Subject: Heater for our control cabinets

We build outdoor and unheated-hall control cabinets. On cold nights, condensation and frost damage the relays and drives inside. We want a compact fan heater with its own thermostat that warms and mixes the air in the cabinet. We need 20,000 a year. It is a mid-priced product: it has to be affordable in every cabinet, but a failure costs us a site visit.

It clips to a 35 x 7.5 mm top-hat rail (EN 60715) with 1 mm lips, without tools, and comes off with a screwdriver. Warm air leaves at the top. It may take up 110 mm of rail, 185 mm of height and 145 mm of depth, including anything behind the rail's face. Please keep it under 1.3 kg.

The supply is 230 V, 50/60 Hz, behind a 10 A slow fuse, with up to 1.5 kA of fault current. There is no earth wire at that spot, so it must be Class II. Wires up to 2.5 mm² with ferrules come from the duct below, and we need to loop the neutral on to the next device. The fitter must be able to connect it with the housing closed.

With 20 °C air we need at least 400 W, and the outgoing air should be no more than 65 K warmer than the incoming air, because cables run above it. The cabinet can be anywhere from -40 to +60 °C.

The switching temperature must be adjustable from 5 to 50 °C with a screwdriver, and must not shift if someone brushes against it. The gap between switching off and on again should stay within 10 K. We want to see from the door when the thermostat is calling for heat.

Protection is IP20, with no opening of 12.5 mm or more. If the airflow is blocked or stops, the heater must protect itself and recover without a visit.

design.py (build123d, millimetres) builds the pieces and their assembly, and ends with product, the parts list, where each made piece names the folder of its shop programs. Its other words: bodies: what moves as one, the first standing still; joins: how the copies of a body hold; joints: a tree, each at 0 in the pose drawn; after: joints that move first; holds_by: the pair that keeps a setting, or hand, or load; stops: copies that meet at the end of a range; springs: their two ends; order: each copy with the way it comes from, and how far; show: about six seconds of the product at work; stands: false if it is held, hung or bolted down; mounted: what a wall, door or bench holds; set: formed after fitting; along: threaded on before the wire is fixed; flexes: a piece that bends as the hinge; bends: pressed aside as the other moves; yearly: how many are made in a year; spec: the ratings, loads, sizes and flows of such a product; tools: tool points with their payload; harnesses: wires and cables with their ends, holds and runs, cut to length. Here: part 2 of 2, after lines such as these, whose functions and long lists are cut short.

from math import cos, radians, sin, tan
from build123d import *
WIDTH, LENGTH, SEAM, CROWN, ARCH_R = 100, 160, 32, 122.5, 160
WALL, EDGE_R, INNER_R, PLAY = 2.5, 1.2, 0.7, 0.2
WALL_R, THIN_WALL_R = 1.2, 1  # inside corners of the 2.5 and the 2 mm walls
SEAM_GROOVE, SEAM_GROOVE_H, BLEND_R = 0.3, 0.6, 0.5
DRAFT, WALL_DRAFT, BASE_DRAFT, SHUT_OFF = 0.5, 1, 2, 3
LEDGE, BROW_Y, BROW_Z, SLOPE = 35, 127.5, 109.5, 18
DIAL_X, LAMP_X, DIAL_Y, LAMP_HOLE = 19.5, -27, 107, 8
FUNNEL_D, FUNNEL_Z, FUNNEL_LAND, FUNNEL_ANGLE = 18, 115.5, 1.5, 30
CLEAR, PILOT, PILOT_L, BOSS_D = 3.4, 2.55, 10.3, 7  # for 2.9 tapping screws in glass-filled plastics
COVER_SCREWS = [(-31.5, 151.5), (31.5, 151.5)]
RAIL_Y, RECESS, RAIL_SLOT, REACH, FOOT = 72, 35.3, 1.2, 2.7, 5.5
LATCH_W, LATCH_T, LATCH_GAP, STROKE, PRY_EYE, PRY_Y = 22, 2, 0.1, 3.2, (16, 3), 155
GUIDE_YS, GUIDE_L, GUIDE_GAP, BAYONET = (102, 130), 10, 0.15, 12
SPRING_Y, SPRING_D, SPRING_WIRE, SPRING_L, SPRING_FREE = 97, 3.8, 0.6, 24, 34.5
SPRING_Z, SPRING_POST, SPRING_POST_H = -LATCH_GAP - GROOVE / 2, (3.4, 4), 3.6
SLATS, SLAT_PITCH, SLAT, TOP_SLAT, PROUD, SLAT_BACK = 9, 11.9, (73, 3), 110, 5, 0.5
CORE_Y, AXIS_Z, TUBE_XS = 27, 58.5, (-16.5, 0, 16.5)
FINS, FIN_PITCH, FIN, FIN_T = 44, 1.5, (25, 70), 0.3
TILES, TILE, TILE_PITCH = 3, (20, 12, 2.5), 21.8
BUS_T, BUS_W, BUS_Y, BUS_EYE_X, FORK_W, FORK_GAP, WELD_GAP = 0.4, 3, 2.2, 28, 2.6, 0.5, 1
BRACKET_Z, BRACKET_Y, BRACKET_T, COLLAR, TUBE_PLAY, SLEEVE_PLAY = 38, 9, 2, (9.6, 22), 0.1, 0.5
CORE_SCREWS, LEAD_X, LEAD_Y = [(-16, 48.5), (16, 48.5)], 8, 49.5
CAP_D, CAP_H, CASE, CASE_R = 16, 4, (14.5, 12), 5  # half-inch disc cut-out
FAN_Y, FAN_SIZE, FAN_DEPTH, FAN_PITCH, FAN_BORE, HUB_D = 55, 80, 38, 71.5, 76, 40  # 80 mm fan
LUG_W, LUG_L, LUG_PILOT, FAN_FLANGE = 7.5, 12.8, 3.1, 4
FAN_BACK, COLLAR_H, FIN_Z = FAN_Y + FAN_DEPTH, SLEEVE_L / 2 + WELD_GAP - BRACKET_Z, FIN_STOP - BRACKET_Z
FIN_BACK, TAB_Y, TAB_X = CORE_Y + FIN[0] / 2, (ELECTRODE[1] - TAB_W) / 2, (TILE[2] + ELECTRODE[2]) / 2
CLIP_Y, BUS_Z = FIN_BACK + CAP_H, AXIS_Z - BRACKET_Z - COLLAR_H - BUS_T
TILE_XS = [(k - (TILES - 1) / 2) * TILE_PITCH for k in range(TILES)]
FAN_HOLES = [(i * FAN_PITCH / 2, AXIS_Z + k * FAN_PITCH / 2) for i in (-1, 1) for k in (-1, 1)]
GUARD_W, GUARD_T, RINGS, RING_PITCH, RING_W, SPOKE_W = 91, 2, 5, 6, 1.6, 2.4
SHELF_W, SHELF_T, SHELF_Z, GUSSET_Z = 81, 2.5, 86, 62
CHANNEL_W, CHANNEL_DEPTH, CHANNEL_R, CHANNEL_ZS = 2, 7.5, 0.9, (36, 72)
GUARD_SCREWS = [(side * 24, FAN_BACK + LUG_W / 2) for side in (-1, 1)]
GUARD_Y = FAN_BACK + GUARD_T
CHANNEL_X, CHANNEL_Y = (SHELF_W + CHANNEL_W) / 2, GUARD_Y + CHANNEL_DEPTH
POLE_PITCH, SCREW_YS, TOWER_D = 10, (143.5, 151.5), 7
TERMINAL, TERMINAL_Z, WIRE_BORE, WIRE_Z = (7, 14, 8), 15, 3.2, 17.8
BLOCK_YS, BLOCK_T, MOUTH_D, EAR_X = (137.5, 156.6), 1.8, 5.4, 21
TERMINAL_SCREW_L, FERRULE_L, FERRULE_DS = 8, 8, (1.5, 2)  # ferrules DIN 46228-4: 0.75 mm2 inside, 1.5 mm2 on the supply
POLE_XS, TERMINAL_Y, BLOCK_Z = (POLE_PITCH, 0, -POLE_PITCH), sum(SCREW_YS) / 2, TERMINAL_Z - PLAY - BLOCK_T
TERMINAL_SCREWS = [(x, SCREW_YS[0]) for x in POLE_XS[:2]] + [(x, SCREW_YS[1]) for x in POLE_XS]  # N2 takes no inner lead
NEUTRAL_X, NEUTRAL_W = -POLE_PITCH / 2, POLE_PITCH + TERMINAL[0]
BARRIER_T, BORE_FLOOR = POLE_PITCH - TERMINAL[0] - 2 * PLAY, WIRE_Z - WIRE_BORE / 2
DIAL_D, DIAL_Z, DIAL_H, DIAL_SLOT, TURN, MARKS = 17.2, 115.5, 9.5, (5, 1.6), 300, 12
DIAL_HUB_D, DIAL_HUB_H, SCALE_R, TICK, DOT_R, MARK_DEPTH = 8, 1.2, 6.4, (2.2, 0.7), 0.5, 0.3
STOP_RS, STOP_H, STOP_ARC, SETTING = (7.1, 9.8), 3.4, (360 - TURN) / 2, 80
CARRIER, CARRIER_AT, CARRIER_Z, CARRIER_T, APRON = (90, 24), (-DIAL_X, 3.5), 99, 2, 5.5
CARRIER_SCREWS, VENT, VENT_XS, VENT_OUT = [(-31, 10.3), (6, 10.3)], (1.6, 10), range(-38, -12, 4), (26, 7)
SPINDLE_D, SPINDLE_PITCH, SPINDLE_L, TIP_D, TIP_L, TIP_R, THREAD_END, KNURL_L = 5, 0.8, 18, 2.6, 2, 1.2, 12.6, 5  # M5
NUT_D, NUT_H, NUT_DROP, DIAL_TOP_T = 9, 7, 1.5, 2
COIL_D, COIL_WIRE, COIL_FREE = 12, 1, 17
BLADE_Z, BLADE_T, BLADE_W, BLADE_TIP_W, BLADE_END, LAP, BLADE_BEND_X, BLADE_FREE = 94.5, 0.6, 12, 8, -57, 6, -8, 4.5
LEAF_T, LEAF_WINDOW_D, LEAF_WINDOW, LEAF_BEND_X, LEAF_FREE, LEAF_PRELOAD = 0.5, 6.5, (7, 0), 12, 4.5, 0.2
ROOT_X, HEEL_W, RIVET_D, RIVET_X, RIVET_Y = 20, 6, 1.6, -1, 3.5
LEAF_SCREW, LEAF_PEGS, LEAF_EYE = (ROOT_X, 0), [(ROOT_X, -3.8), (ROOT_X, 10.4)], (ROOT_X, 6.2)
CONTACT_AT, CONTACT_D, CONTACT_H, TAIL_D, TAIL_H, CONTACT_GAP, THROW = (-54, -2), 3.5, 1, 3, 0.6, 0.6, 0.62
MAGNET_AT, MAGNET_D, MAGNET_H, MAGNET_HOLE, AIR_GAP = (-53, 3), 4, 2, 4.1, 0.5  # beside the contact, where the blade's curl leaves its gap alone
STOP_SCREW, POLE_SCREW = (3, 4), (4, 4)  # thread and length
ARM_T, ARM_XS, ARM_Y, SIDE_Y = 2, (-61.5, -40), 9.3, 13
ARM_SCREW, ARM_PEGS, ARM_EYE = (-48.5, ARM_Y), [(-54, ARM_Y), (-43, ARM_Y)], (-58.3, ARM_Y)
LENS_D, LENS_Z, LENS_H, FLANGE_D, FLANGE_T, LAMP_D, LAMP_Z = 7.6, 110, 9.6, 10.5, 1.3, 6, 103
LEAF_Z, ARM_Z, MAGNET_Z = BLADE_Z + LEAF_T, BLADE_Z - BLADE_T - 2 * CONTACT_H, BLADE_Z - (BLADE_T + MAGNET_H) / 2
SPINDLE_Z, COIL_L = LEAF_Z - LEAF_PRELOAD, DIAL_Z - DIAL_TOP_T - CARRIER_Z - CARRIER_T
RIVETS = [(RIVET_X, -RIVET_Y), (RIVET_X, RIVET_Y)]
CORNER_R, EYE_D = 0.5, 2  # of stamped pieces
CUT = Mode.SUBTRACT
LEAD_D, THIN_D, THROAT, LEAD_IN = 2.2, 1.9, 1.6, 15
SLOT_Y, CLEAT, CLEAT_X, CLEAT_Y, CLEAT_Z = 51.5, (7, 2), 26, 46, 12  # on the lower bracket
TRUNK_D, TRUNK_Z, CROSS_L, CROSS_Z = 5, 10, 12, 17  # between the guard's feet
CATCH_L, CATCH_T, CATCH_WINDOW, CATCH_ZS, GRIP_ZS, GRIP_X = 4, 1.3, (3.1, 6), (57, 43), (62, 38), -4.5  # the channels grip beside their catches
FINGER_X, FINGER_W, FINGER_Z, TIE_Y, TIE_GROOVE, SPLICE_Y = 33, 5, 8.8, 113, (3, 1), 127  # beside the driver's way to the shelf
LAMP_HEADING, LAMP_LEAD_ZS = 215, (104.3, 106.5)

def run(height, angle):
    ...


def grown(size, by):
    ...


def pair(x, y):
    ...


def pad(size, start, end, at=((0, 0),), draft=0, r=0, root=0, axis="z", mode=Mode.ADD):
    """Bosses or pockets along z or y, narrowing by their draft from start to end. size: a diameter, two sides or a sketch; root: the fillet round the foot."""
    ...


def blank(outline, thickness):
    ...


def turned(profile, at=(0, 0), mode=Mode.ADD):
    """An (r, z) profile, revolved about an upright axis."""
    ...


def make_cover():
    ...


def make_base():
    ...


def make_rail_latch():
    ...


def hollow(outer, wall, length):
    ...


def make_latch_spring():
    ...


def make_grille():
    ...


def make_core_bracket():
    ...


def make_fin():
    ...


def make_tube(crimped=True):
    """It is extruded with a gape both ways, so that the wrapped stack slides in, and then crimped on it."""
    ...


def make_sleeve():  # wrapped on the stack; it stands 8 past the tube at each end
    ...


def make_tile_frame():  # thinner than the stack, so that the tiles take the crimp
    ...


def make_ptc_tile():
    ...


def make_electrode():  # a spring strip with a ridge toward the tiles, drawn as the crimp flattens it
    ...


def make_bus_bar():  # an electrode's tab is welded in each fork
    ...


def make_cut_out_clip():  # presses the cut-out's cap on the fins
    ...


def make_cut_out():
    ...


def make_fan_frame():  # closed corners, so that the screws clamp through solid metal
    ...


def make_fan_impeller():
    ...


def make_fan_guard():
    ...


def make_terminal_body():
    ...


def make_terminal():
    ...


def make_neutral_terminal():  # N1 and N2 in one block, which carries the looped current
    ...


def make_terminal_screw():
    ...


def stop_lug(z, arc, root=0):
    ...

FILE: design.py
def make_carrier():  # the thermostat's case; the guard's shelf is its floor
    floor, lens, lamp, (_, y) = SHELF_Z - CARRIER_Z, LENS_Z - CARRIER_Z, [(LAMP_X - DIAL_X, 0)], CARRIER_AT
    back = y - CARRIER[1] / 2
    with BuildPart() as room:
        pad(grown(CARRIER, -CARRIER_T), floor - APRON, 0, [CARRIER_AT], DRAFT, r=WALL_R)
        pad(BOSS_D, 0, floor - APRON, CARRIER_SCREWS, DRAFT, mode=CUT)
        fillet(room.edges(Select.NEW), WALL_R)
        fillet(room.edges().group_by(Axis.Z)[-1], THIN_WALL_R)
    with BuildPart() as carrier:
        # The walls reach down past the shelf, and the one behind the inlet has no opening
        pad(CARRIER, CARRIER_T, floor - APRON, [CARRIER_AT], DRAFT)
        fillet(carrier.edges().filter_by_position(Axis.Z, floor, WALL), THIN_WALL_R + CARRIER_T)
        add(room.part, mode=CUT)
        pad((SHELF_W + PLAY, 2 * APRON), GUARD_Y - DIAL_Y, back + CARRIER[1] - CARRIER_T, [(-DIAL_X, floor - APRON)], DRAFT, axis="y", mode=CUT)
        pad(PILOT, floor - 1, 0, CARRIER_SCREWS, DRAFT, mode=CUT)
        # The fan draws inlet air down through the top, over the blade and out at the back
        pad(VENT, 0, CARRIER_T, [(x, 0) for x in VENT_XS], r=BLEND_R, mode=CUT)
        pad((VENT_OUT[0], 6), floor - 1, floor + VENT_OUT[1], [(sum(VENT_XS) / len(VENT_XS), back)], WALL_DRAFT, mode=CUT)
        # Spindle nut, dial stop, boss of the stop screw
        pad(NUT_D, CARRIER_T, NUT_H, draft=WALL_DRAFT, root=BLEND_R)
        pad(NUT_D, 0, -NUT_DROP, draft=WALL_DRAFT, root=BLEND_R)
        pad(SPINDLE_D, -NUT_DROP, NUT_H, mode=CUT)
        stop_lug(CARRIER_T, STOP_ARC, BLEND_R)
        pad(2 * STOP_SCREW[0], 0, -NUT_DROP, [CONTACT_AT], WALL_DRAFT, root=BLEND_R)
        pad(STOP_SCREW[0], -NUT_DROP, CARRIER_T, [CONTACT_AT], mode=CUT)
        # Seats of the blade's spring and the contact arm; two close-fitting pegs, far apart, aim each
        pad((ARM_PEGS[1][0] - ARM_PEGS[0][0], WALL), 0, ARM_Z - CARRIER_Z, [ARM_SCREW], DRAFT, root=BLEND_R)
        for screw, pegs, z, t, web in ((LEAF_SCREW, LEAF_PEGS, LEAF_Z - CARRIER_Z, LEAF_T, (5.5, 3)), (ARM_SCREW, ARM_PEGS, ARM_Z - CARRIER_Z, ARM_T, (3, 6))):
            pad(BOSS_D, 0, z, [screw], DRAFT, root=BLEND_R)
            pad(BOSS_D, CARRIER_T / 2, z - t + PILOT_L + CARRIER_T, [screw], DRAFT)
            fillet(carrier.edges(Select.NEW), BLEND_R)
            pad(web, 0, z, [[u + (side - min(web)) / 2 for u, side in zip(place, web)] for place in (screw, *pegs)], DRAFT, root=BLEND_R)
            pad(EYE_D - 0.12, z, z - t - 0.5, pegs, DRAFT)
            pad(PILOT, z, z - t + PILOT_L, [screw], DRAFT, mode=CUT)
        # Lamp holder; its slot grips the leads and aims them at the guard's channel
        pad(LAMP_D + 3.5, CARRIER_T, lens, lamp, DRAFT, root=BLEND_R)
        pad(LAMP_D + 0.4, lens, LAMP_Z - CARRIER_Z, lamp, DRAFT, mode=CUT)
        with BuildSketch(mode=Mode.PRIVATE) as slot:
            Rectangle(LAMP_D + 5, CHANNEL_W, rotation=-LAMP_HEADING)
        pad(slot.sketch, lens, CARRIER_T, lamp, DRAFT, mode=CUT)
    return carrier.part


def leaf_outline():
    y, tip, heel, tab = BLADE_W / 2, RIVET_X - LAP / 2, ROOT_X + HEEL_W / 2, ROOT_X - HEEL_W / 2
    return [(tip, y), (tip, -y), (heel, -y), (heel, SIDE_Y), (tab, SIDE_Y), (tab, y)]


def make_blade_spring():
    """Bent up, it holds the blade against the spindle; it gives when cold or the dial loads the contacts further. Drawn as fitted."""
    with BuildPart() as leaf:
        blank(leaf_outline(), LEAF_T)
        pad(CLEAR, 0, LEAF_T, [LEAF_SCREW], mode=CUT)
        pad(EYE_D, 0, LEAF_T, [*LEAF_PEGS, LEAF_EYE], mode=CUT)
        pad(LEAF_WINDOW_D, 0, LEAF_T, [LEAF_WINDOW], mode=CUT)
        pad(RIVET_D + 0.1, 0, LEAF_T, RIVETS, mode=CUT)
    return leaf.part


def blade_outline():
    y, tip, heel, lap = BLADE_W / 2, BLADE_TIP_W / 2, RIVET_X + LAP / 2, RIVET_X - LAP / 2
    ear = [(MAGNET_AT[0] + MAGNET_D, tip), (MAGNET_AT[0] + 1, y), (BLADE_END, y)]
    return [(heel, y), (lap, y), *ear, (BLADE_END, -tip), (lap, -y), (heel, -y)]


def make_bimetal_blade():
    """Bent up at its root, it curls further as it warms, until it tears the magnet from the pole screw and snaps open. Drawn flat."""
    with BuildPart() as blade:
        blank(blade_outline(), BLADE_T)
        pad(RIVET_D + 0.1, 0, BLADE_T, RIVETS, mode=CUT)
        pad(MAGNET_HOLE, 0, BLADE_T, [MAGNET_AT], mode=CUT)
        pad(EYE_D, 0, BLADE_T, [CONTACT_AT], mode=CUT)
    return blade.part


def arm_outline():
    (left, right), near = ARM_XS, CONTACT_AT[1] - CONTACT_D
    return [(left + 4, near), (right, near), (right, SIDE_Y), (left, SIDE_Y), (left, ARM_Y - 3.5), (left + 4, ARM_Y - 3.5)]


def make_contact_arm():
    with BuildPart() as arm:
        blank(arm_outline(), ARM_T)
        pad(CLEAR, 0, ARM_T, [ARM_SCREW], mode=CUT)
        pad(POLE_SCREW[0], 0, ARM_T, [MAGNET_AT], mode=CUT)  # M4
        pad(EYE_D, 0, ARM_T, [CONTACT_AT, *ARM_PEGS, ARM_EYE], mode=CUT)
    return arm.part


def contact_rivet(grip):
    with BuildPart() as rivet:
        pad(CONTACT_D, 0, CONTACT_H)
        fillet(rivet.edges().sort_by(Axis.Z)[-1], 0.4)
        pad(EYE_D, 0, -grip)
        pad(TAIL_D, -grip, -grip - TAIL_H)
    return rivet.part


def make_fixed_contact():
    return contact_rivet(ARM_T)


def make_moving_contact():
    return contact_rivet(BLADE_T)


def make_rivet():
    grip, head = LEAF_T + BLADE_T, 1.75 * RIVET_D
    with BuildPart() as rivet:
        pad(RIVET_D, 0, -grip)
        pad(head, 0, 0.9, draft=40)
        pad(head, -grip, -grip - 0.9, draft=40)
    return rivet.part


def make_magnet():
    with BuildPart() as magnet:
        pad(MAGNET_D, 0, MAGNET_H)
    return magnet.part


def make_spindle():  # the blade's spring rocks on its round tip; knurled under the dial
    with BuildPart() as spindle:
        pad(SPINDLE_D, TIP_L, SPINDLE_L)
        chamfer(spindle.edges().filter_by(GeomType.CIRCLE), 0.4)
        pad(TIP_D, 0, TIP_L)
        fillet(spindle.edges().sort_by(Axis.Z)[0], TIP_R)
    return spindle.part


def make_dial():
    socket = SPINDLE_Z + SPINDLE_L - DIAL_Z
    with BuildPart() as dial:
        pad(DIAL_D, -DIAL_H, 0, draft=DRAFT)
        fillet(dial.edges().sort_by(Axis.Z)[-1], 0.5)
        pad(DIAL_HUB_D, 0, DIAL_HUB_H, draft=35)
        pad(DIAL_SLOT, DIAL_HUB_H, -0.6, r=0.6, mode=CUT)
        # Shoulder that keeps the dial captive over the live spindle, hub for the knurl, stop lug
        pad(2 * STOP_RS[1], -DIAL_H, -FUNNEL_LAND - 1.3, draft=DRAFT)
        pad(2 * STOP_RS[0], -DIAL_H, -DIAL_TOP_T, draft=DRAFT, mode=CUT)
        pad(NUT_D, -DIAL_TOP_T, socket - KNURL_L, draft=WALL_DRAFT)
        pad(SPINDLE_D - 0.08, socket - KNURL_L, socket, mode=CUT)
        stop_lug(-DIAL_H - STOP_H, -STOP_ARC)
        with BuildSketch():
            for k, place in enumerate(PolarLocations(SCALE_R, MARKS, -90, TURN, endpoint=True).local_locations):
                with Locations(place):
                    Circle(DOT_R) if k % 2 and k < MARKS - 1 else Rectangle(*TICK)
        extrude(amount=-MARK_DEPTH, mode=CUT)
    return dial.part


def make_lens():
    with BuildPart() as lens:
        pad(FLANGE_D, 0, FLANGE_T)
        pad(LENS_D, FLANGE_T, LENS_H, draft=DRAFT)
        fillet(lens.edges().sort_by(Axis.Z)[-1], 1.2)
        pad(5.3, 0, LENS_H - 2, draft=DRAFT, mode=CUT)
        for k, ring in enumerate((3.8, 2.2), 1):  # steps that spread the light
            pad(ring, 0, LENS_H - 2 + 0.35 * k, mode=CUT)
    return lens.part


def make_lamp():
    body = LENS_Z - LAMP_Z - PLAY
    with BuildPart() as lamp:
        pad(5, 0, body + 6)
        fillet(lamp.edges().sort_by(Axis.Z)[-1], 2.4)
        pad(LAMP_D, 0, body)
    return lamp.part


def make_dial_spring():  # takes up the thread's play, and its friction keeps the setting
    return hollow(COIL_D, COIL_WIRE, COIL_L)


def make_set_screw(d, length):
    with BuildPart() as screw:
        pad(d, 0, -length)
        chamfer(screw.edges().sort_by(Axis.Z)[0], 0.12 * d)
        with BuildSketch():
            RegularPolygon(d / 4, 6, major_radius=False)
        extrude(amount=-2, mode=CUT)
    return screw.part


def make_tapping_screw(d, length):
    with BuildPart() as screw:
        pad(1.9 * d, 0, 0.83 * d)
        fillet(screw.edges().sort_by(Axis.Z)[-1], 0.35 * d)
        for arm in ((d, 0.25 * d), (0.25 * d, d)):
            pad(arm, d, 0.35 * d, mode=CUT)
        turned([(0, 0), (d / 2, 0), (d / 2, 0.8 * d - length), (0.1 * d, -length), (0, -length)])
    return screw.part


BACK = Pos(0, 0, FOOT)
CORE = BACK * Pos(0, CORE_Y, AXIS_Z)
STAT = BACK * Pos(DIAL_X, DIAL_Y)
STACKS = [CORE * Pos(x, 0) * Rot(0, 90, 0) for x in TUBE_XS]
SHELF_UNDER = SHELF_Z - SHELF_T + run(DIAL_Y + CARRIER_SCREWS[0][1] - GUARD_Y, DRAFT)
OVER, TO_INLET = Rot(180, 0, 0), Rot(-90, 0, 0)

if __name__ == "__main__":
    fin, tube, sleeve, frame, tile, electrode = make_fin(), make_tube(), make_sleeve(), make_tile_frame(), make_ptc_tile(), make_electrode()
    bracket, bus_bar, terminal_screw = make_core_bracket(), make_bus_bar(), make_terminal_screw()
    screw, short_screw, fan_screw = make_tapping_screw(2.9, 13), make_tapping_screw(2.9, 9.5), make_tapping_screw(3.5, 50)
    assembly = Compound(children=[
        BACK * make_base(),  # Base-1
        BACK * make_cover(),  # Cover-1
        BACK * make_grille(),  # Grille-1
        BACK * make_rail_latch(),  # Rail latch-1
        BACK * Pos(0, SPRING_Y, SPRING_Z) * TO_INLET * make_latch_spring(),  # Latch spring-1
        *[CORE * Pos(0, 0, FIN_Z + k * FIN_PITCH) * Rot(0, 0, 90) * fin for k in range(FINS)],  # Fin
        *[CORE * Pos(x, 0) * tube for x in TUBE_XS],  # Tube
        *[CORE * Pos(x, 0) * sleeve for x in TUBE_XS],  # Sleeve
        *[stack * frame for stack in STACKS],  # Tile frame
        *[stack * Pos(x, 0) * tile for stack in STACKS for x in TILE_XS],  # PTC tile
        *[stack * Rot(turn, 0, 0) * Pos(0, 0, TILE[2] / 2) * electrode for stack in STACKS for turn in (0, 180)],  # Electrode
        *[BACK * Pos(0, CORE_Y, BUS_Z) * Rot(0, 0, turn) * Pos(TAB_X, TAB_Y) * bus_bar for turn in (0, 180)],  # Bus bar
        *[BACK * Pos(0, 0, AXIS_Z) * Rot(0, turn, 0) * Pos(0, 0, BRACKET_Z) * bracket for turn in (180, 0)],  # Core bracket
        BACK * Pos(0, FIN_BACK, AXIS_Z) * TO_INLET * make_cut_out(),  # Cut-out-1
        BACK * Pos(0, CLIP_Y, AXIS_Z) * TO_INLET * Rot(0, 0, 90) * make_cut_out_clip(),  # Cut-out clip-1
        BACK * Pos(0, FAN_Y, AXIS_Z) * make_fan_frame(),  # Fan frame-1
        BACK * Pos(0, FAN_Y, AXIS_Z) * TO_INLET * make_fan_impeller(),  # Fan impeller-1
        BACK * make_fan_guard(),  # Fan guard-1
        *[BACK * Pos(x, GUARD_Y, z) * TO_INLET * fan_screw for x, z in FAN_HOLES],  # Fan screw
        BACK * make_terminal_body(),  # Terminal body-1
        BACK * Pos(POLE_PITCH, TERMINAL_Y, TERMINAL_Z) * make_terminal(),  # Terminal-1
        BACK * Pos(NEUTRAL_X, TERMINAL_Y, TERMINAL_Z) * make_neutral_terminal(),  # Neutral terminal-1
        *[BACK * Pos(x, y, BORE_FLOOR + FERRULE_DS[y > TERMINAL_Y] + TERMINAL_SCREW_L) * terminal_screw for x, y in TERMINAL_SCREWS],  # Terminal screw
        STAT * Pos(0, 0, CARRIER_Z) * make_carrier(),  # Carrier-1
        STAT * Pos(0, 0, BLADE_Z - BLADE_T) * make_bimetal_blade(),  # Bimetal blade-1
        STAT * Pos(0, 0, ARM_Z - ARM_T) * make_contact_arm(),  # Contact arm-1
        STAT * Pos(*CONTACT_AT, ARM_Z) * make_fixed_contact(),  # Fixed contact-1
        STAT * Pos(*CONTACT_AT, BLADE_Z - BLADE_T) * OVER * make_moving_contact(),  # Moving contact-1
        STAT * Pos(0, 0, BLADE_Z) * make_blade_spring(),  # Blade spring-1
        *[STAT * Pos(x, y, LEAF_Z) * make_rivet() for x, y in RIVETS],  # Rivet
        STAT * Pos(*MAGNET_AT, MAGNET_Z) * make_magnet(),  # Magnet-1
        STAT * Pos(*MAGNET_AT, MAGNET_Z - AIR_GAP - POLE_SCREW[1]) * OVER * make_set_screw(*POLE_SCREW),  # Pole screw-1
        STAT * Pos(*CONTACT_AT, BLADE_Z + TAIL_H + CONTACT_GAP + STOP_SCREW[1]) * make_set_screw(*STOP_SCREW),  # Stop screw-1
        *[STAT * Pos(*place, z) * OVER * short_screw for place, z in ((ARM_SCREW, ARM_Z - ARM_T), (LEAF_SCREW, BLADE_Z))],  # Short screw
        *[STAT * Pos(x, y, SHELF_UNDER) * OVER * short_screw for x, y in CARRIER_SCREWS],  # Short screw
        *[BACK * Pos(x, y, BLOCK_Z + BLOCK_T - PLAY) * short_screw for x, y in pair(EAR_X, TERMINAL_Y)],  # Short screw
        STAT * Pos(0, 0, CARRIER_Z + CARRIER_T) * make_dial_spring(),  # Dial spring-1
        STAT * Pos(0, 0, SPINDLE_Z) * make_spindle(),  # Spindle-1
        STAT * Pos(0, 0, DIAL_Z) * Rot(0, 0, -SETTING) * make_dial(),  # Dial-1
        BACK * Pos(LAMP_X, DIAL_Y, LAMP_Z) * make_lamp(),  # Lamp-1
        BACK * Pos(LAMP_X, DIAL_Y, LENS_Z) * make_lens(),  # Lens-1
        *[BACK * Pos(x, y, WALL) * OVER * screw for x, y in CORE_SCREWS + GUARD_SCREWS],  # Screw
        *[BACK * Pos(x, y, LEDGE + run(LENGTH - y, DRAFT)) * screw for x, y in COVER_SCREWS],  # Screw
    ])


def at(x, y, z, place=BACK):
    return list((place * Pos(x, y, z)).position)


def copies(name, last, first=1):
    return [f"{name}-{k}" for k in range(first, last + 1)]


def put(names, way, travel):
    return {"put": [names] if isinstance(names, str) else names, "from": way, "travel": travel}


def made(name, material, finish, **more):
    return {name: {"folder": name.lower().replace(" ", "_").replace("-", "_"), "material": material, "finish": finish, **more}}


def thread(male, d, pitch, start, end, x=0, y=0):
    return {"male": male, "d": d, "pitch": pitch, "from": [x, y, start], "to": [x, y, end]}


def rod(n):
    """A stack, bedded in heat-conducting silicone paste, wrapped, crimped between flat dies and flash-tested by itself."""
    return {"group": f"rod {n}", "steps": [
        {"put": [f"Electrode-{2 * n}"]}, put(f"Tile frame-{n}", RIGHT, 10), put(copies("PTC tile", n * TILES, (n - 1) * TILES + 1), RIGHT, 10),
        put(f"Electrode-{2 * n - 1}", RIGHT, 10), {"put": [f"Sleeve-{n}"], "in_place": "wound"}, put(f"Tube-{n}", UP, 95)]}


def wire_end(copy, by, place, out, after=None, **more):
    return {"on": copy, "by": by, "at": place, "out": out, "after": after or copy, **more}


def ferrule(pole, side, after):
    """One wire in one ferrule under each screw; the pins from inside (side -1) and from the entry (1) share the bore's length."""
    collar = at(POLE_XS[pole - 1], TERMINAL_Y + side * FERRULE_L, BORE_FLOOR + FERRULE_DS[side > 0] / 2)
    return wire_end("Terminal-1" if pole == 1 else "Neutral terminal-1", "ferrule", collar, [0, side, 0], after)


def cut_out_tab(side):
    return wire_end("Cut-out-1", "weld", at(side * CASE_R, LEAD_Y + 0.5, AXIS_Z - 2), DOWN, "Cut-out clip-1")


def lamp_lead(z):
    x, y = cos(radians(LAMP_HEADING)), sin(radians(LAMP_HEADING))
    return wire_end("Lamp-1", "lead", at(LAMP_X + x * LAMP_D / 2, DIAL_Y + y * LAMP_D / 2, z), [x, y, 0])


def bracket_slot(side):
    return {"by": "Core bracket-1", "at": at(side * LEAD_X, SLOT_Y, AXIS_Z - BRACKET_Z - BRACKET_T / 2), "along": DOWN}


def on_guard(x, y, z, along, how="by"):
    return {how: "Fan guard-1", "at": at(x, y, z), "along": along, "after": UNIT_BUILT}


def channel(name, side, layer):
    """A lead's holds at both ends of an upright channel. The leads lie in one row, the thick one on top."""
    return {f"{name}{k}": on_guard(side * CHANNEL_X, LAYER_YS[layer], z, DOWN) for k, z in enumerate(GRIP_ZS, 1)}


def splice(side):
    """An insulated closed-end crimp cap, 300 V, 105 C."""
    return {"by": "splice", "at": at(side * FINGER_X, SPLICE_Y, TIE_Z), "along": INLET, "after": UNIT_BUILT}


UP, DOWN, RIGHT, LEFT, INLET, OUTLET = [0, 0, 1], [0, 0, -1], [1, 0, 0], [-1, 0, 0], [0, 1, 0], [0, -1, 0]
FAN = "axial fan 80 x 80 x 38, 230 V 12 W, 50 m3/h free, 42 Pa, closed corners, impedance protected, ball bearings, two leads"
TAIL_X, TAIL_Y, TAIL_Z = BUS_EYE_X + TAB_X, BUS_Y + TAB_Y, BUS_Z + BUS_T + LEAD_D / 2
LAYER_YS, TIE_Z = [GUARD_Y + k * THIN_D + LEAD_D / 2 for k in range(3)], FINGER_Z + TRUNK_D / 2
THICK, THIN, AMPS, FAN_AMPS, LAMP_AMPS = "0.75 mm2 silicone", "0.5 mm2 silicone", 2.1, 0.08, 0.002
CORE_BUILT, UNIT_BUILT, UNIT_IN, CLOSED = "Core bracket-2", "Short screw-4", "Screw-4", "Screw-6"  # the steps after which wires are fitted

product = {
    "name": "PTC fan enclosure heater",
    "yearly": 20000,
    "pieces": {
        **made("Base", "PA6-GF30 V0", "#2b292d plastic"),
        **made("Cover", "PC V0", "#cfcdc6 plastic"),
        **made("Grille", "PPS-GF40", "#1d1c21 plastic"),
        **made("Rail latch", "PA6-GF30 V0", "black plastic"),
        **made("Latch spring", "stainless steel 304", "stainless steel"),
        **made("Fin", "aluminium 3003-H14", "aluminium"),
        **made("Tube", "aluminium 6063-T6", "aluminium", set=True),
        **made("Sleeve", "insulation winding", "#b9741a plastic"),  # heat-conducting polyimide film, good to 240 C
        **made("Tile frame", "PPS-GF40", "black plastic"),
        **made("Electrode", "nickel alloy 200", "nickel"),  # hard-rolled pure nickel, which welds soundly and keeps its spring at 190 C
        **made("Bus bar", "nickel alloy 200", "nickel"),
        **made("Core bracket", "PPS-GF40", "black plastic"),
        **made("Cut-out clip", "stainless spring steel 301", "stainless steel", flexible=True),
        **made("Fan guard", "PBT-GF30 V0", "black plastic"),
        **made("Terminal body", "PA6 V0", "white plastic"),
        **made("Terminal", "brass C360", "nickel"),
        **made("Neutral terminal", "brass C360", "nickel"),
        **made("Carrier", "PBT-GF30 V0", "black plastic", threads=[thread(False, SPINDLE_D, SPINDLE_PITCH, -NUT_DROP, NUT_H)]),
        **made("Bimetal blade", "bimetal strip steel", "stainless steel", flexible=True),  # hard-rolled TB1511, whose copper layer carries the inrush
        **made("Contact arm", "brass C260", "brass"),
        **made("Fixed contact", "fine silver", "silver", set=True),
        **made("Moving contact", "fine silver", "silver", set=True),
        **made("Blade spring", "stainless spring steel 301", "stainless steel", flexible=True),
        **made("Spindle", "brass C260", "brass", threads=[thread(True, SPINDLE_D, SPINDLE_PITCH, TIP_L, THREAD_END)]),
        **made("Dial", "PA6 V0", "#c8261e plastic"),
        **made("Dial spring", "stainless steel 304", "stainless steel"),
        **made("Lens", "PC", "#7a0f12 translucent plastic"),
        "PTC tile": {"bought": "PTC heating element 20 x 12 x 2.5, 230 V 53 W, self-limiting at 190 C", "material": "ceramic", "finish": "grey ceramic", "grams": 3.4},
        "Cut-out": {"bought": "disc thermal cut-out 250 V 16 A, opens at 145 C, self-resetting, weld tabs", "finish": "black plastic", "grams": 4},
        "Fan frame": {"bought": FAN, "material": "aluminium", "finish": "black paint", "grams": 320},
        "Fan impeller": {"bought": FAN, "material": "steel", "finish": "black paint", "grams": 120},
        "Lamp": {"bought": "LED indicator lamp 230 V 0.3 W with resistor and diode, two side leads", "finish": "red plastic", "grams": 1},
        "Magnet": {"bought": "MAGNET 4x2"},  # nickel-plated N35H, good to 120 C
        "Pole screw": {"bought": "ISO4026 M4x4", "finish": "zinc steel"},
        "Rivet": {"bought": "RIVET 1.6x1.1"},
        "Terminal screw": {"bought": "slotted terminal screw M3x8, round end", "material": "steel", "finish": "zinc steel", "grams": 0.6, "threads": [thread(True, 3, 0.5, 0, -TERMINAL_SCREW_L)]},
        "Stop screw": {"bought": "ISO4026 M3x4"},
        "Screw": {"bought": "TAPPING 2.9x13"},
        "Short screw": {"bought": "TAPPING 2.9x9.5"},
        "Fan screw": {"bought": "TAPPING 3.5x50"},
    },
    "bodies": {"frame": ["Base-1"], "dial": ["Dial-1", "Spindle-1"], "latch": ["Rail latch-1"], "rotor": ["Fan impeller-1"],
               "contact": ["Bimetal blade-1", "Moving contact-1", "Magnet-1", *copies("Rivet", 2)]},
    "joins": [
        ["Cover-1", "Base-1", "snap"],
        ["Magnet-1", "Bimetal blade-1", "glue"],  # epoxy, in its hole
        ["Dial-1", "Spindle-1", "press"],  # after calibration; the knurl's teeth add 0.2 to the fit as drawn
        ["Fixed contact-1", "Contact arm-1", "stake"], ["Moving contact-1", "Bimetal blade-1", "stake"],
        ["Stop screw-1", "Carrier-1", "glue"], ["Pole screw-1", "Contact arm-1", "glue"],  # locking varnish, once gap and differential are set
        *[[fin, tube, "press"] for fin in copies("Fin", FINS) for tube in copies("Tube", 3)],  # the tube irons each pair of tongues 0.5 apart
        *[[f"{piece}-{n}", f"Sleeve-{n}", "crimp"] for piece in ("Tube", "Tile frame") for n in (1, 2, 3)],  # one crimp squeezes sleeve, electrodes, tiles and the frame's edges
        *[[f"Bus bar-{2 - n % 2}", f"Electrode-{n}", "weld"] for n in range(1, 7)],  # one laser pulse each, from below
    ],
    "joints": [
        {"name": "set", "type": "screw", "on": "frame", "moves": "dial", "at": at(0, 0, CARRIER_Z, STAT), "axis": DOWN,
         "pitch": SPINDLE_PITCH, "range": [-SETTING, TURN - SETTING], "holds_by": ["Dial spring-1", "Dial-1"]},
        {"name": "release", "type": "slide", "on": "frame", "moves": "latch", "at": at(0, SPRING_Y, SPRING_Z), "axis": INLET, "range": [0, STROKE]},
        {"name": "fan", "type": "hinge", "on": "frame", "moves": "rotor", "at": at(0, FAN_Y + FAN_DEPTH / 2, AXIS_Z), "axis": INLET},
        {"name": "open", "type": "hinge", "on": "frame", "moves": "contact", "at": at(0, 0, SPINDLE_Z, STAT), "axis": INLET,
         "range": [0, THROW], "flexes": "Blade spring-1", "holds_by": "load"},  # heat curls the blade, and it snaps about the spindle's tip
    ],
    "bends": [["Blade spring-1", "Spindle-1"]],
    "stops": [
        *[{"joint": "set", "at": end, "between": ["Dial-1", "Carrier-1"]} for end in (-SETTING, TURN - SETTING)],
        *[{"joint": "release", "at": end, "between": ["Rail latch-1", "Terminal body-1"]} for end in (0, STROKE)],
        {"joint": "open", "at": 0, "between": ["Moving contact-1", "Fixed contact-1"]},
        {"joint": "open", "at": THROW, "between": ["Moving contact-1", "Stop screw-1"]},
    ],
    "springs": [
        {"copy": "Latch spring-1", "from": ["latch", at(0, SPRING_Y, SPRING_Z)], "to": ["frame", at(0, SPRING_Y + SPRING_L, SPRING_Z)]},
        {"copy": "Dial spring-1", "from": ["frame", at(0, 0, CARRIER_Z + CARRIER_T, STAT)], "to": ["dial", at(0, 0, DIAL_Z - DIAL_TOP_T, STAT)]},
    ],

    "harnesses": [
        # L, contacts, switched live LS, cut-out, heater live LH, tiles, N; fan and lamp lie between LS and N.
        # Where a lead is welded, its nickel-plated strands are hooked in an eye or laid on a tab, and take one laser pulse
        {"name": "Cut-out link", "after": CORE_BUILT,
         "ends": {"cutout": cut_out_tab(1), "bus": wire_end("Bus bar-1", "weld", at(TAIL_X, CORE_Y + TAIL_Y, TAIL_Z), [-1, 1, 0], CORE_BUILT)},
         "holds": {"slot": bracket_slot(1)},
         "runs": [["cutout", 37, "slot", 34, at(15, 41, 15), "bus"]],
         "wires": [["LH", "cutout.1", "bus.1", f"{THICK} white", AMPS]]},
        # Core, fan, thermostat and lamp each bring their own leads, which meet in two caps once the unit is built
        {"name": "Heater unit", "after": CORE_BUILT,
         "ends": {"cutout": cut_out_tab(-1), "bus": wire_end("Bus bar-2", "weld", at(-TAIL_X, CORE_Y - TAIL_Y, TAIL_Z), INLET, CORE_BUILT),
                  "fan": wire_end("Fan frame-1", "lead", at(0, FAN_Y + FAN_FLANGE / 2, AXIS_Z - FAN_SIZE / 2), DOWN, row=LEFT, pitch=THIN_D),
                  "blade": wire_end("Blade spring-1", "weld", at(*LEAF_EYE, BLADE_Z, STAT), [1, 0, -4]),
                  "lampL": lamp_lead(LAMP_LEAD_ZS[0]), "lampN": lamp_lead(LAMP_LEAD_ZS[1]),
                  "capL": splice(1), "capN": splice(-1), "N1": ferrule(2, -1, UNIT_IN)},
         "holds": {"slot": bracket_slot(-1), "cleat": {"by": "Core bracket-1", "at": at(-CLEAT_X, CLEAT_Y, CLEAT_Z), "along": INLET},
                   "web": on_guard(0, GUARD_Y - GUARD_T / 2, TRUNK_Z, INLET), "cross": on_guard(GRIP_X, LAYER_YS[1], CROSS_Z, RIGHT),
                   "tieL": on_guard(FINGER_X, TIE_Y, TIE_Z, INLET, "tie"), "tieN": on_guard(-FINGER_X, TIE_Y, TIE_Z, INLET, "tie"),
                   **channel("n", -1, 0), **channel("l", -1, 1), **channel("s", 1, 2)},
         "runs": [["cutout", 37, "slot", 49, "web"], ["bus", 27, at(-28, 33, 14), "cleat", 57, "web"], ["fan", 43, "web"],
                  ["web", 44, "tieL", 14, "capL"], ["web", 44, "tieN", 14, "capN"],
                  ["blade", 36, at(CHANNEL_X, 110, 81), "s1", 24, "s2", 37, "tieL"],
                  ["lampL", 52, at(-41, 97.4, 92), "l1", 24, "l2", 46, at(-35, 98, 30), at(-21, 98, 23), "cross", 46, "tieL"],
                  ["lampN", 55, at(-42.5, 96, 92), "n1", 24, "n2", 40, at(-43, 101, 22), "tieN"],
                  ["tieN", 64, at(-15, 107, 19), "N1"]],
         "wires": [["LS", "blade.1", "capL.1", f"{THICK} red", AMPS], ["LS", "capL.1", "cutout.1", f"{THICK} red", AMPS],
                   ["LS", "capL.1", "fan.1", f"{THIN} black", FAN_AMPS], ["N", "fan.2", "capN.1", f"{THIN} black", FAN_AMPS],
                   ["LS", "capL.1", "lampL.1", f"{THIN} red", LAMP_AMPS], ["N", "lampN.1", "capN.1", f"{THIN} blue", LAMP_AMPS],
                   *[["N", "capN.1", f"{end}.1", f"{THICK} blue", AMPS] for end in ("bus", "N1")]]},
        {"name": "Live lead", "after": UNIT_BUILT,
         "ends": {"arm": wire_end("Contact arm-1", "weld", at(*ARM_EYE, ARM_Z - ARM_T - LEAD_D / 2, STAT), [-1, -2, 0]), "L": ferrule(1, -1, UNIT_IN)},
         "holds": {**channel("c", -1, 2), "cross": on_guard(GRIP_X, LAYER_YS[2], CROSS_Z, RIGHT)},
         "runs": [["arm", 35, at(-CHANNEL_X, 106, 81), "c1", 24, "c2", 46, at(-35, 100, 30), at(-21, 100, 23), "cross", 50, "L"]],
         "wires": [["L", "L.1", "arm.1", f"{THICK} brown", AMPS]]},
        # The fitter's fixed wiring from the cabinet's fuse; N2 is free for looping on
        {"name": "Supply", "after": CLOSED,
         "ends": {"mains": {"by": "open", "at": at(POLE_PITCH / 2, LENGTH + 45, WIRE_Z), "out": OUTLET, "row": LEFT, "pitch": WIRE_BORE},
                  "L": ferrule(1, 1, CLOSED), "N1": ferrule(2, 1, CLOSED)},
         "runs": [["mains", 45, pole] for pole in ("L", "N1")],
         "wires": [["L", "mains.1", "L.1", "1.5 mm2 red", AMPS], ["N", "mains.2", "N1.1", "1.5 mm2 white", AMPS]]},
    ],
    "order": [
        {"put": ["Base-1"]},
        {"group": "latch", "steps": [{"put": ["Rail latch-1"]}, put("Latch spring-1", UP, 10)]},
        {"put": ["@latch"], "path": [[0, -BAYONET, 0], [0, 0, -15]]},  # a peg of the bench nest holds it by its eye until the terminal block is in
        {"group": "terminals", "steps": [{"put": ["Terminal body-1"]}, put(["Terminal-1", "Neutral terminal-1"], OUTLET, 20), put(copies("Terminal screw", 5, 3), UP, 20)]},
        put("@terminals", UP, 40), put(copies("Short screw", 6, 5), UP, 35),
        {"group": "heater", "steps": [
            rod(1), rod(2), rod(3), {"put": ["Core bracket-1"]}, *[put(f"@rod {n}", UP, 15) for n in (1, 2, 3)],
            *[put(fin, UP, 85) for fin in copies("Fin", FINS)],  # over pointed caps that cover the sleeves' ends
            put(copies("Bus bar", 2), DOWN, 10),
            {"group": "cut-out", "steps": [{"put": ["Cut-out-1"]}, put("Cut-out clip-1", INLET, 15)]},
            put("@cut-out", UP, 90), put("Core bracket-2", UP, 20),
            put(["Fan frame-1", "Fan impeller-1"], INLET, 20), put("Fan guard-1", INLET, 20), put(copies("Fan screw", 4), INLET, 55), put("Grille-1", OUTLET, 60),
            {"group": "thermostat", "steps": [
                {"group": "arm", "steps": [{"put": ["Contact arm-1"]}, put("Fixed contact-1", UP, 5), put("Pole screw-1", DOWN, 8)]},
                {"group": "blade", "steps": [{"put": ["Bimetal blade-1"]}, put("Moving contact-1", DOWN, 5), put("Blade spring-1", UP, 5),
                                             put(copies("Rivet", 2), UP, 5), put("Magnet-1", UP, 5)]},
                {"put": ["Carrier-1"]}, put("@blade", DOWN, 25), put("@arm", DOWN, 25), put(copies("Short screw", 2), DOWN, 30), put("Stop screw-1", UP, 15),
                put("Spindle-1", UP, 25), put("Dial spring-1", UP, 15), put("Dial-1", UP, 15), put("Lamp-1", UP, 20)]},
            put("@thermostat", UP, 25), put(copies("Short screw", 4, 3), DOWN, 20)]},  # the unit is wired and tested on the bench
        put("@heater", UP, 40), put(copies("Screw", 4), DOWN, 25),
        put(copies("Terminal screw", 2), UP, 20),  # on the unit's two ferrules; the cover carries no wire
        put("Lens-1", UP, 15), put("Cover-1", UP, 110), put(copies("Screw", 6, 5), UP, 90),
    ],
    "show": [
        {"move": {"release": STROKE}, "seconds": 0.5}, {"move": {"release": 0}, "seconds": 0.3},
        {"move": {"set": 160}, "seconds": 1.5}, {"light": True, "seconds": 0.4},
        {"move": {"fan": 2160}, "seconds": 3, "steady": True}, {"move": {"open": THROW}, "seconds": 0.2}, {"light": False, "seconds": 0.4},
    ],
    "stands": False,
    "mounted": ["Base-1"],
    "spec": {
        # Class II, so no earth; wired fast behind a 10 A slow fuse in the cabinet
        "size": [100, 165, 128], "grams": 1150, "volts": 230, "watts": 475, "amps": AMPS, "hz": 50, "ka": 1.5, "ip": 20, "celsius": [-45, 70],
        "hot": {tile: 190 for tile in copies("PTC tile", 3 * TILES)},
        "mates": [["Base-1", "DIN foot", at(0, RAIL_Y, 0), UP]],
        "flows": [{"of": "air", "in": at(0, BROW_Y, AXIS_Z), "out": at(POLE_PITCH, SLAT_BACK, TOP_SLAT - 4.5 * SLAT_PITCH)}],
        "work": [{"drive": "release", "by": "finger", "out": "release", "travel": STROKE}],
        "swap": {"pull": UP, "grip": "Cover-1", "release": "release", "live": False, "tools": True},  # it swings out, then lifts off its hooks
    },
}
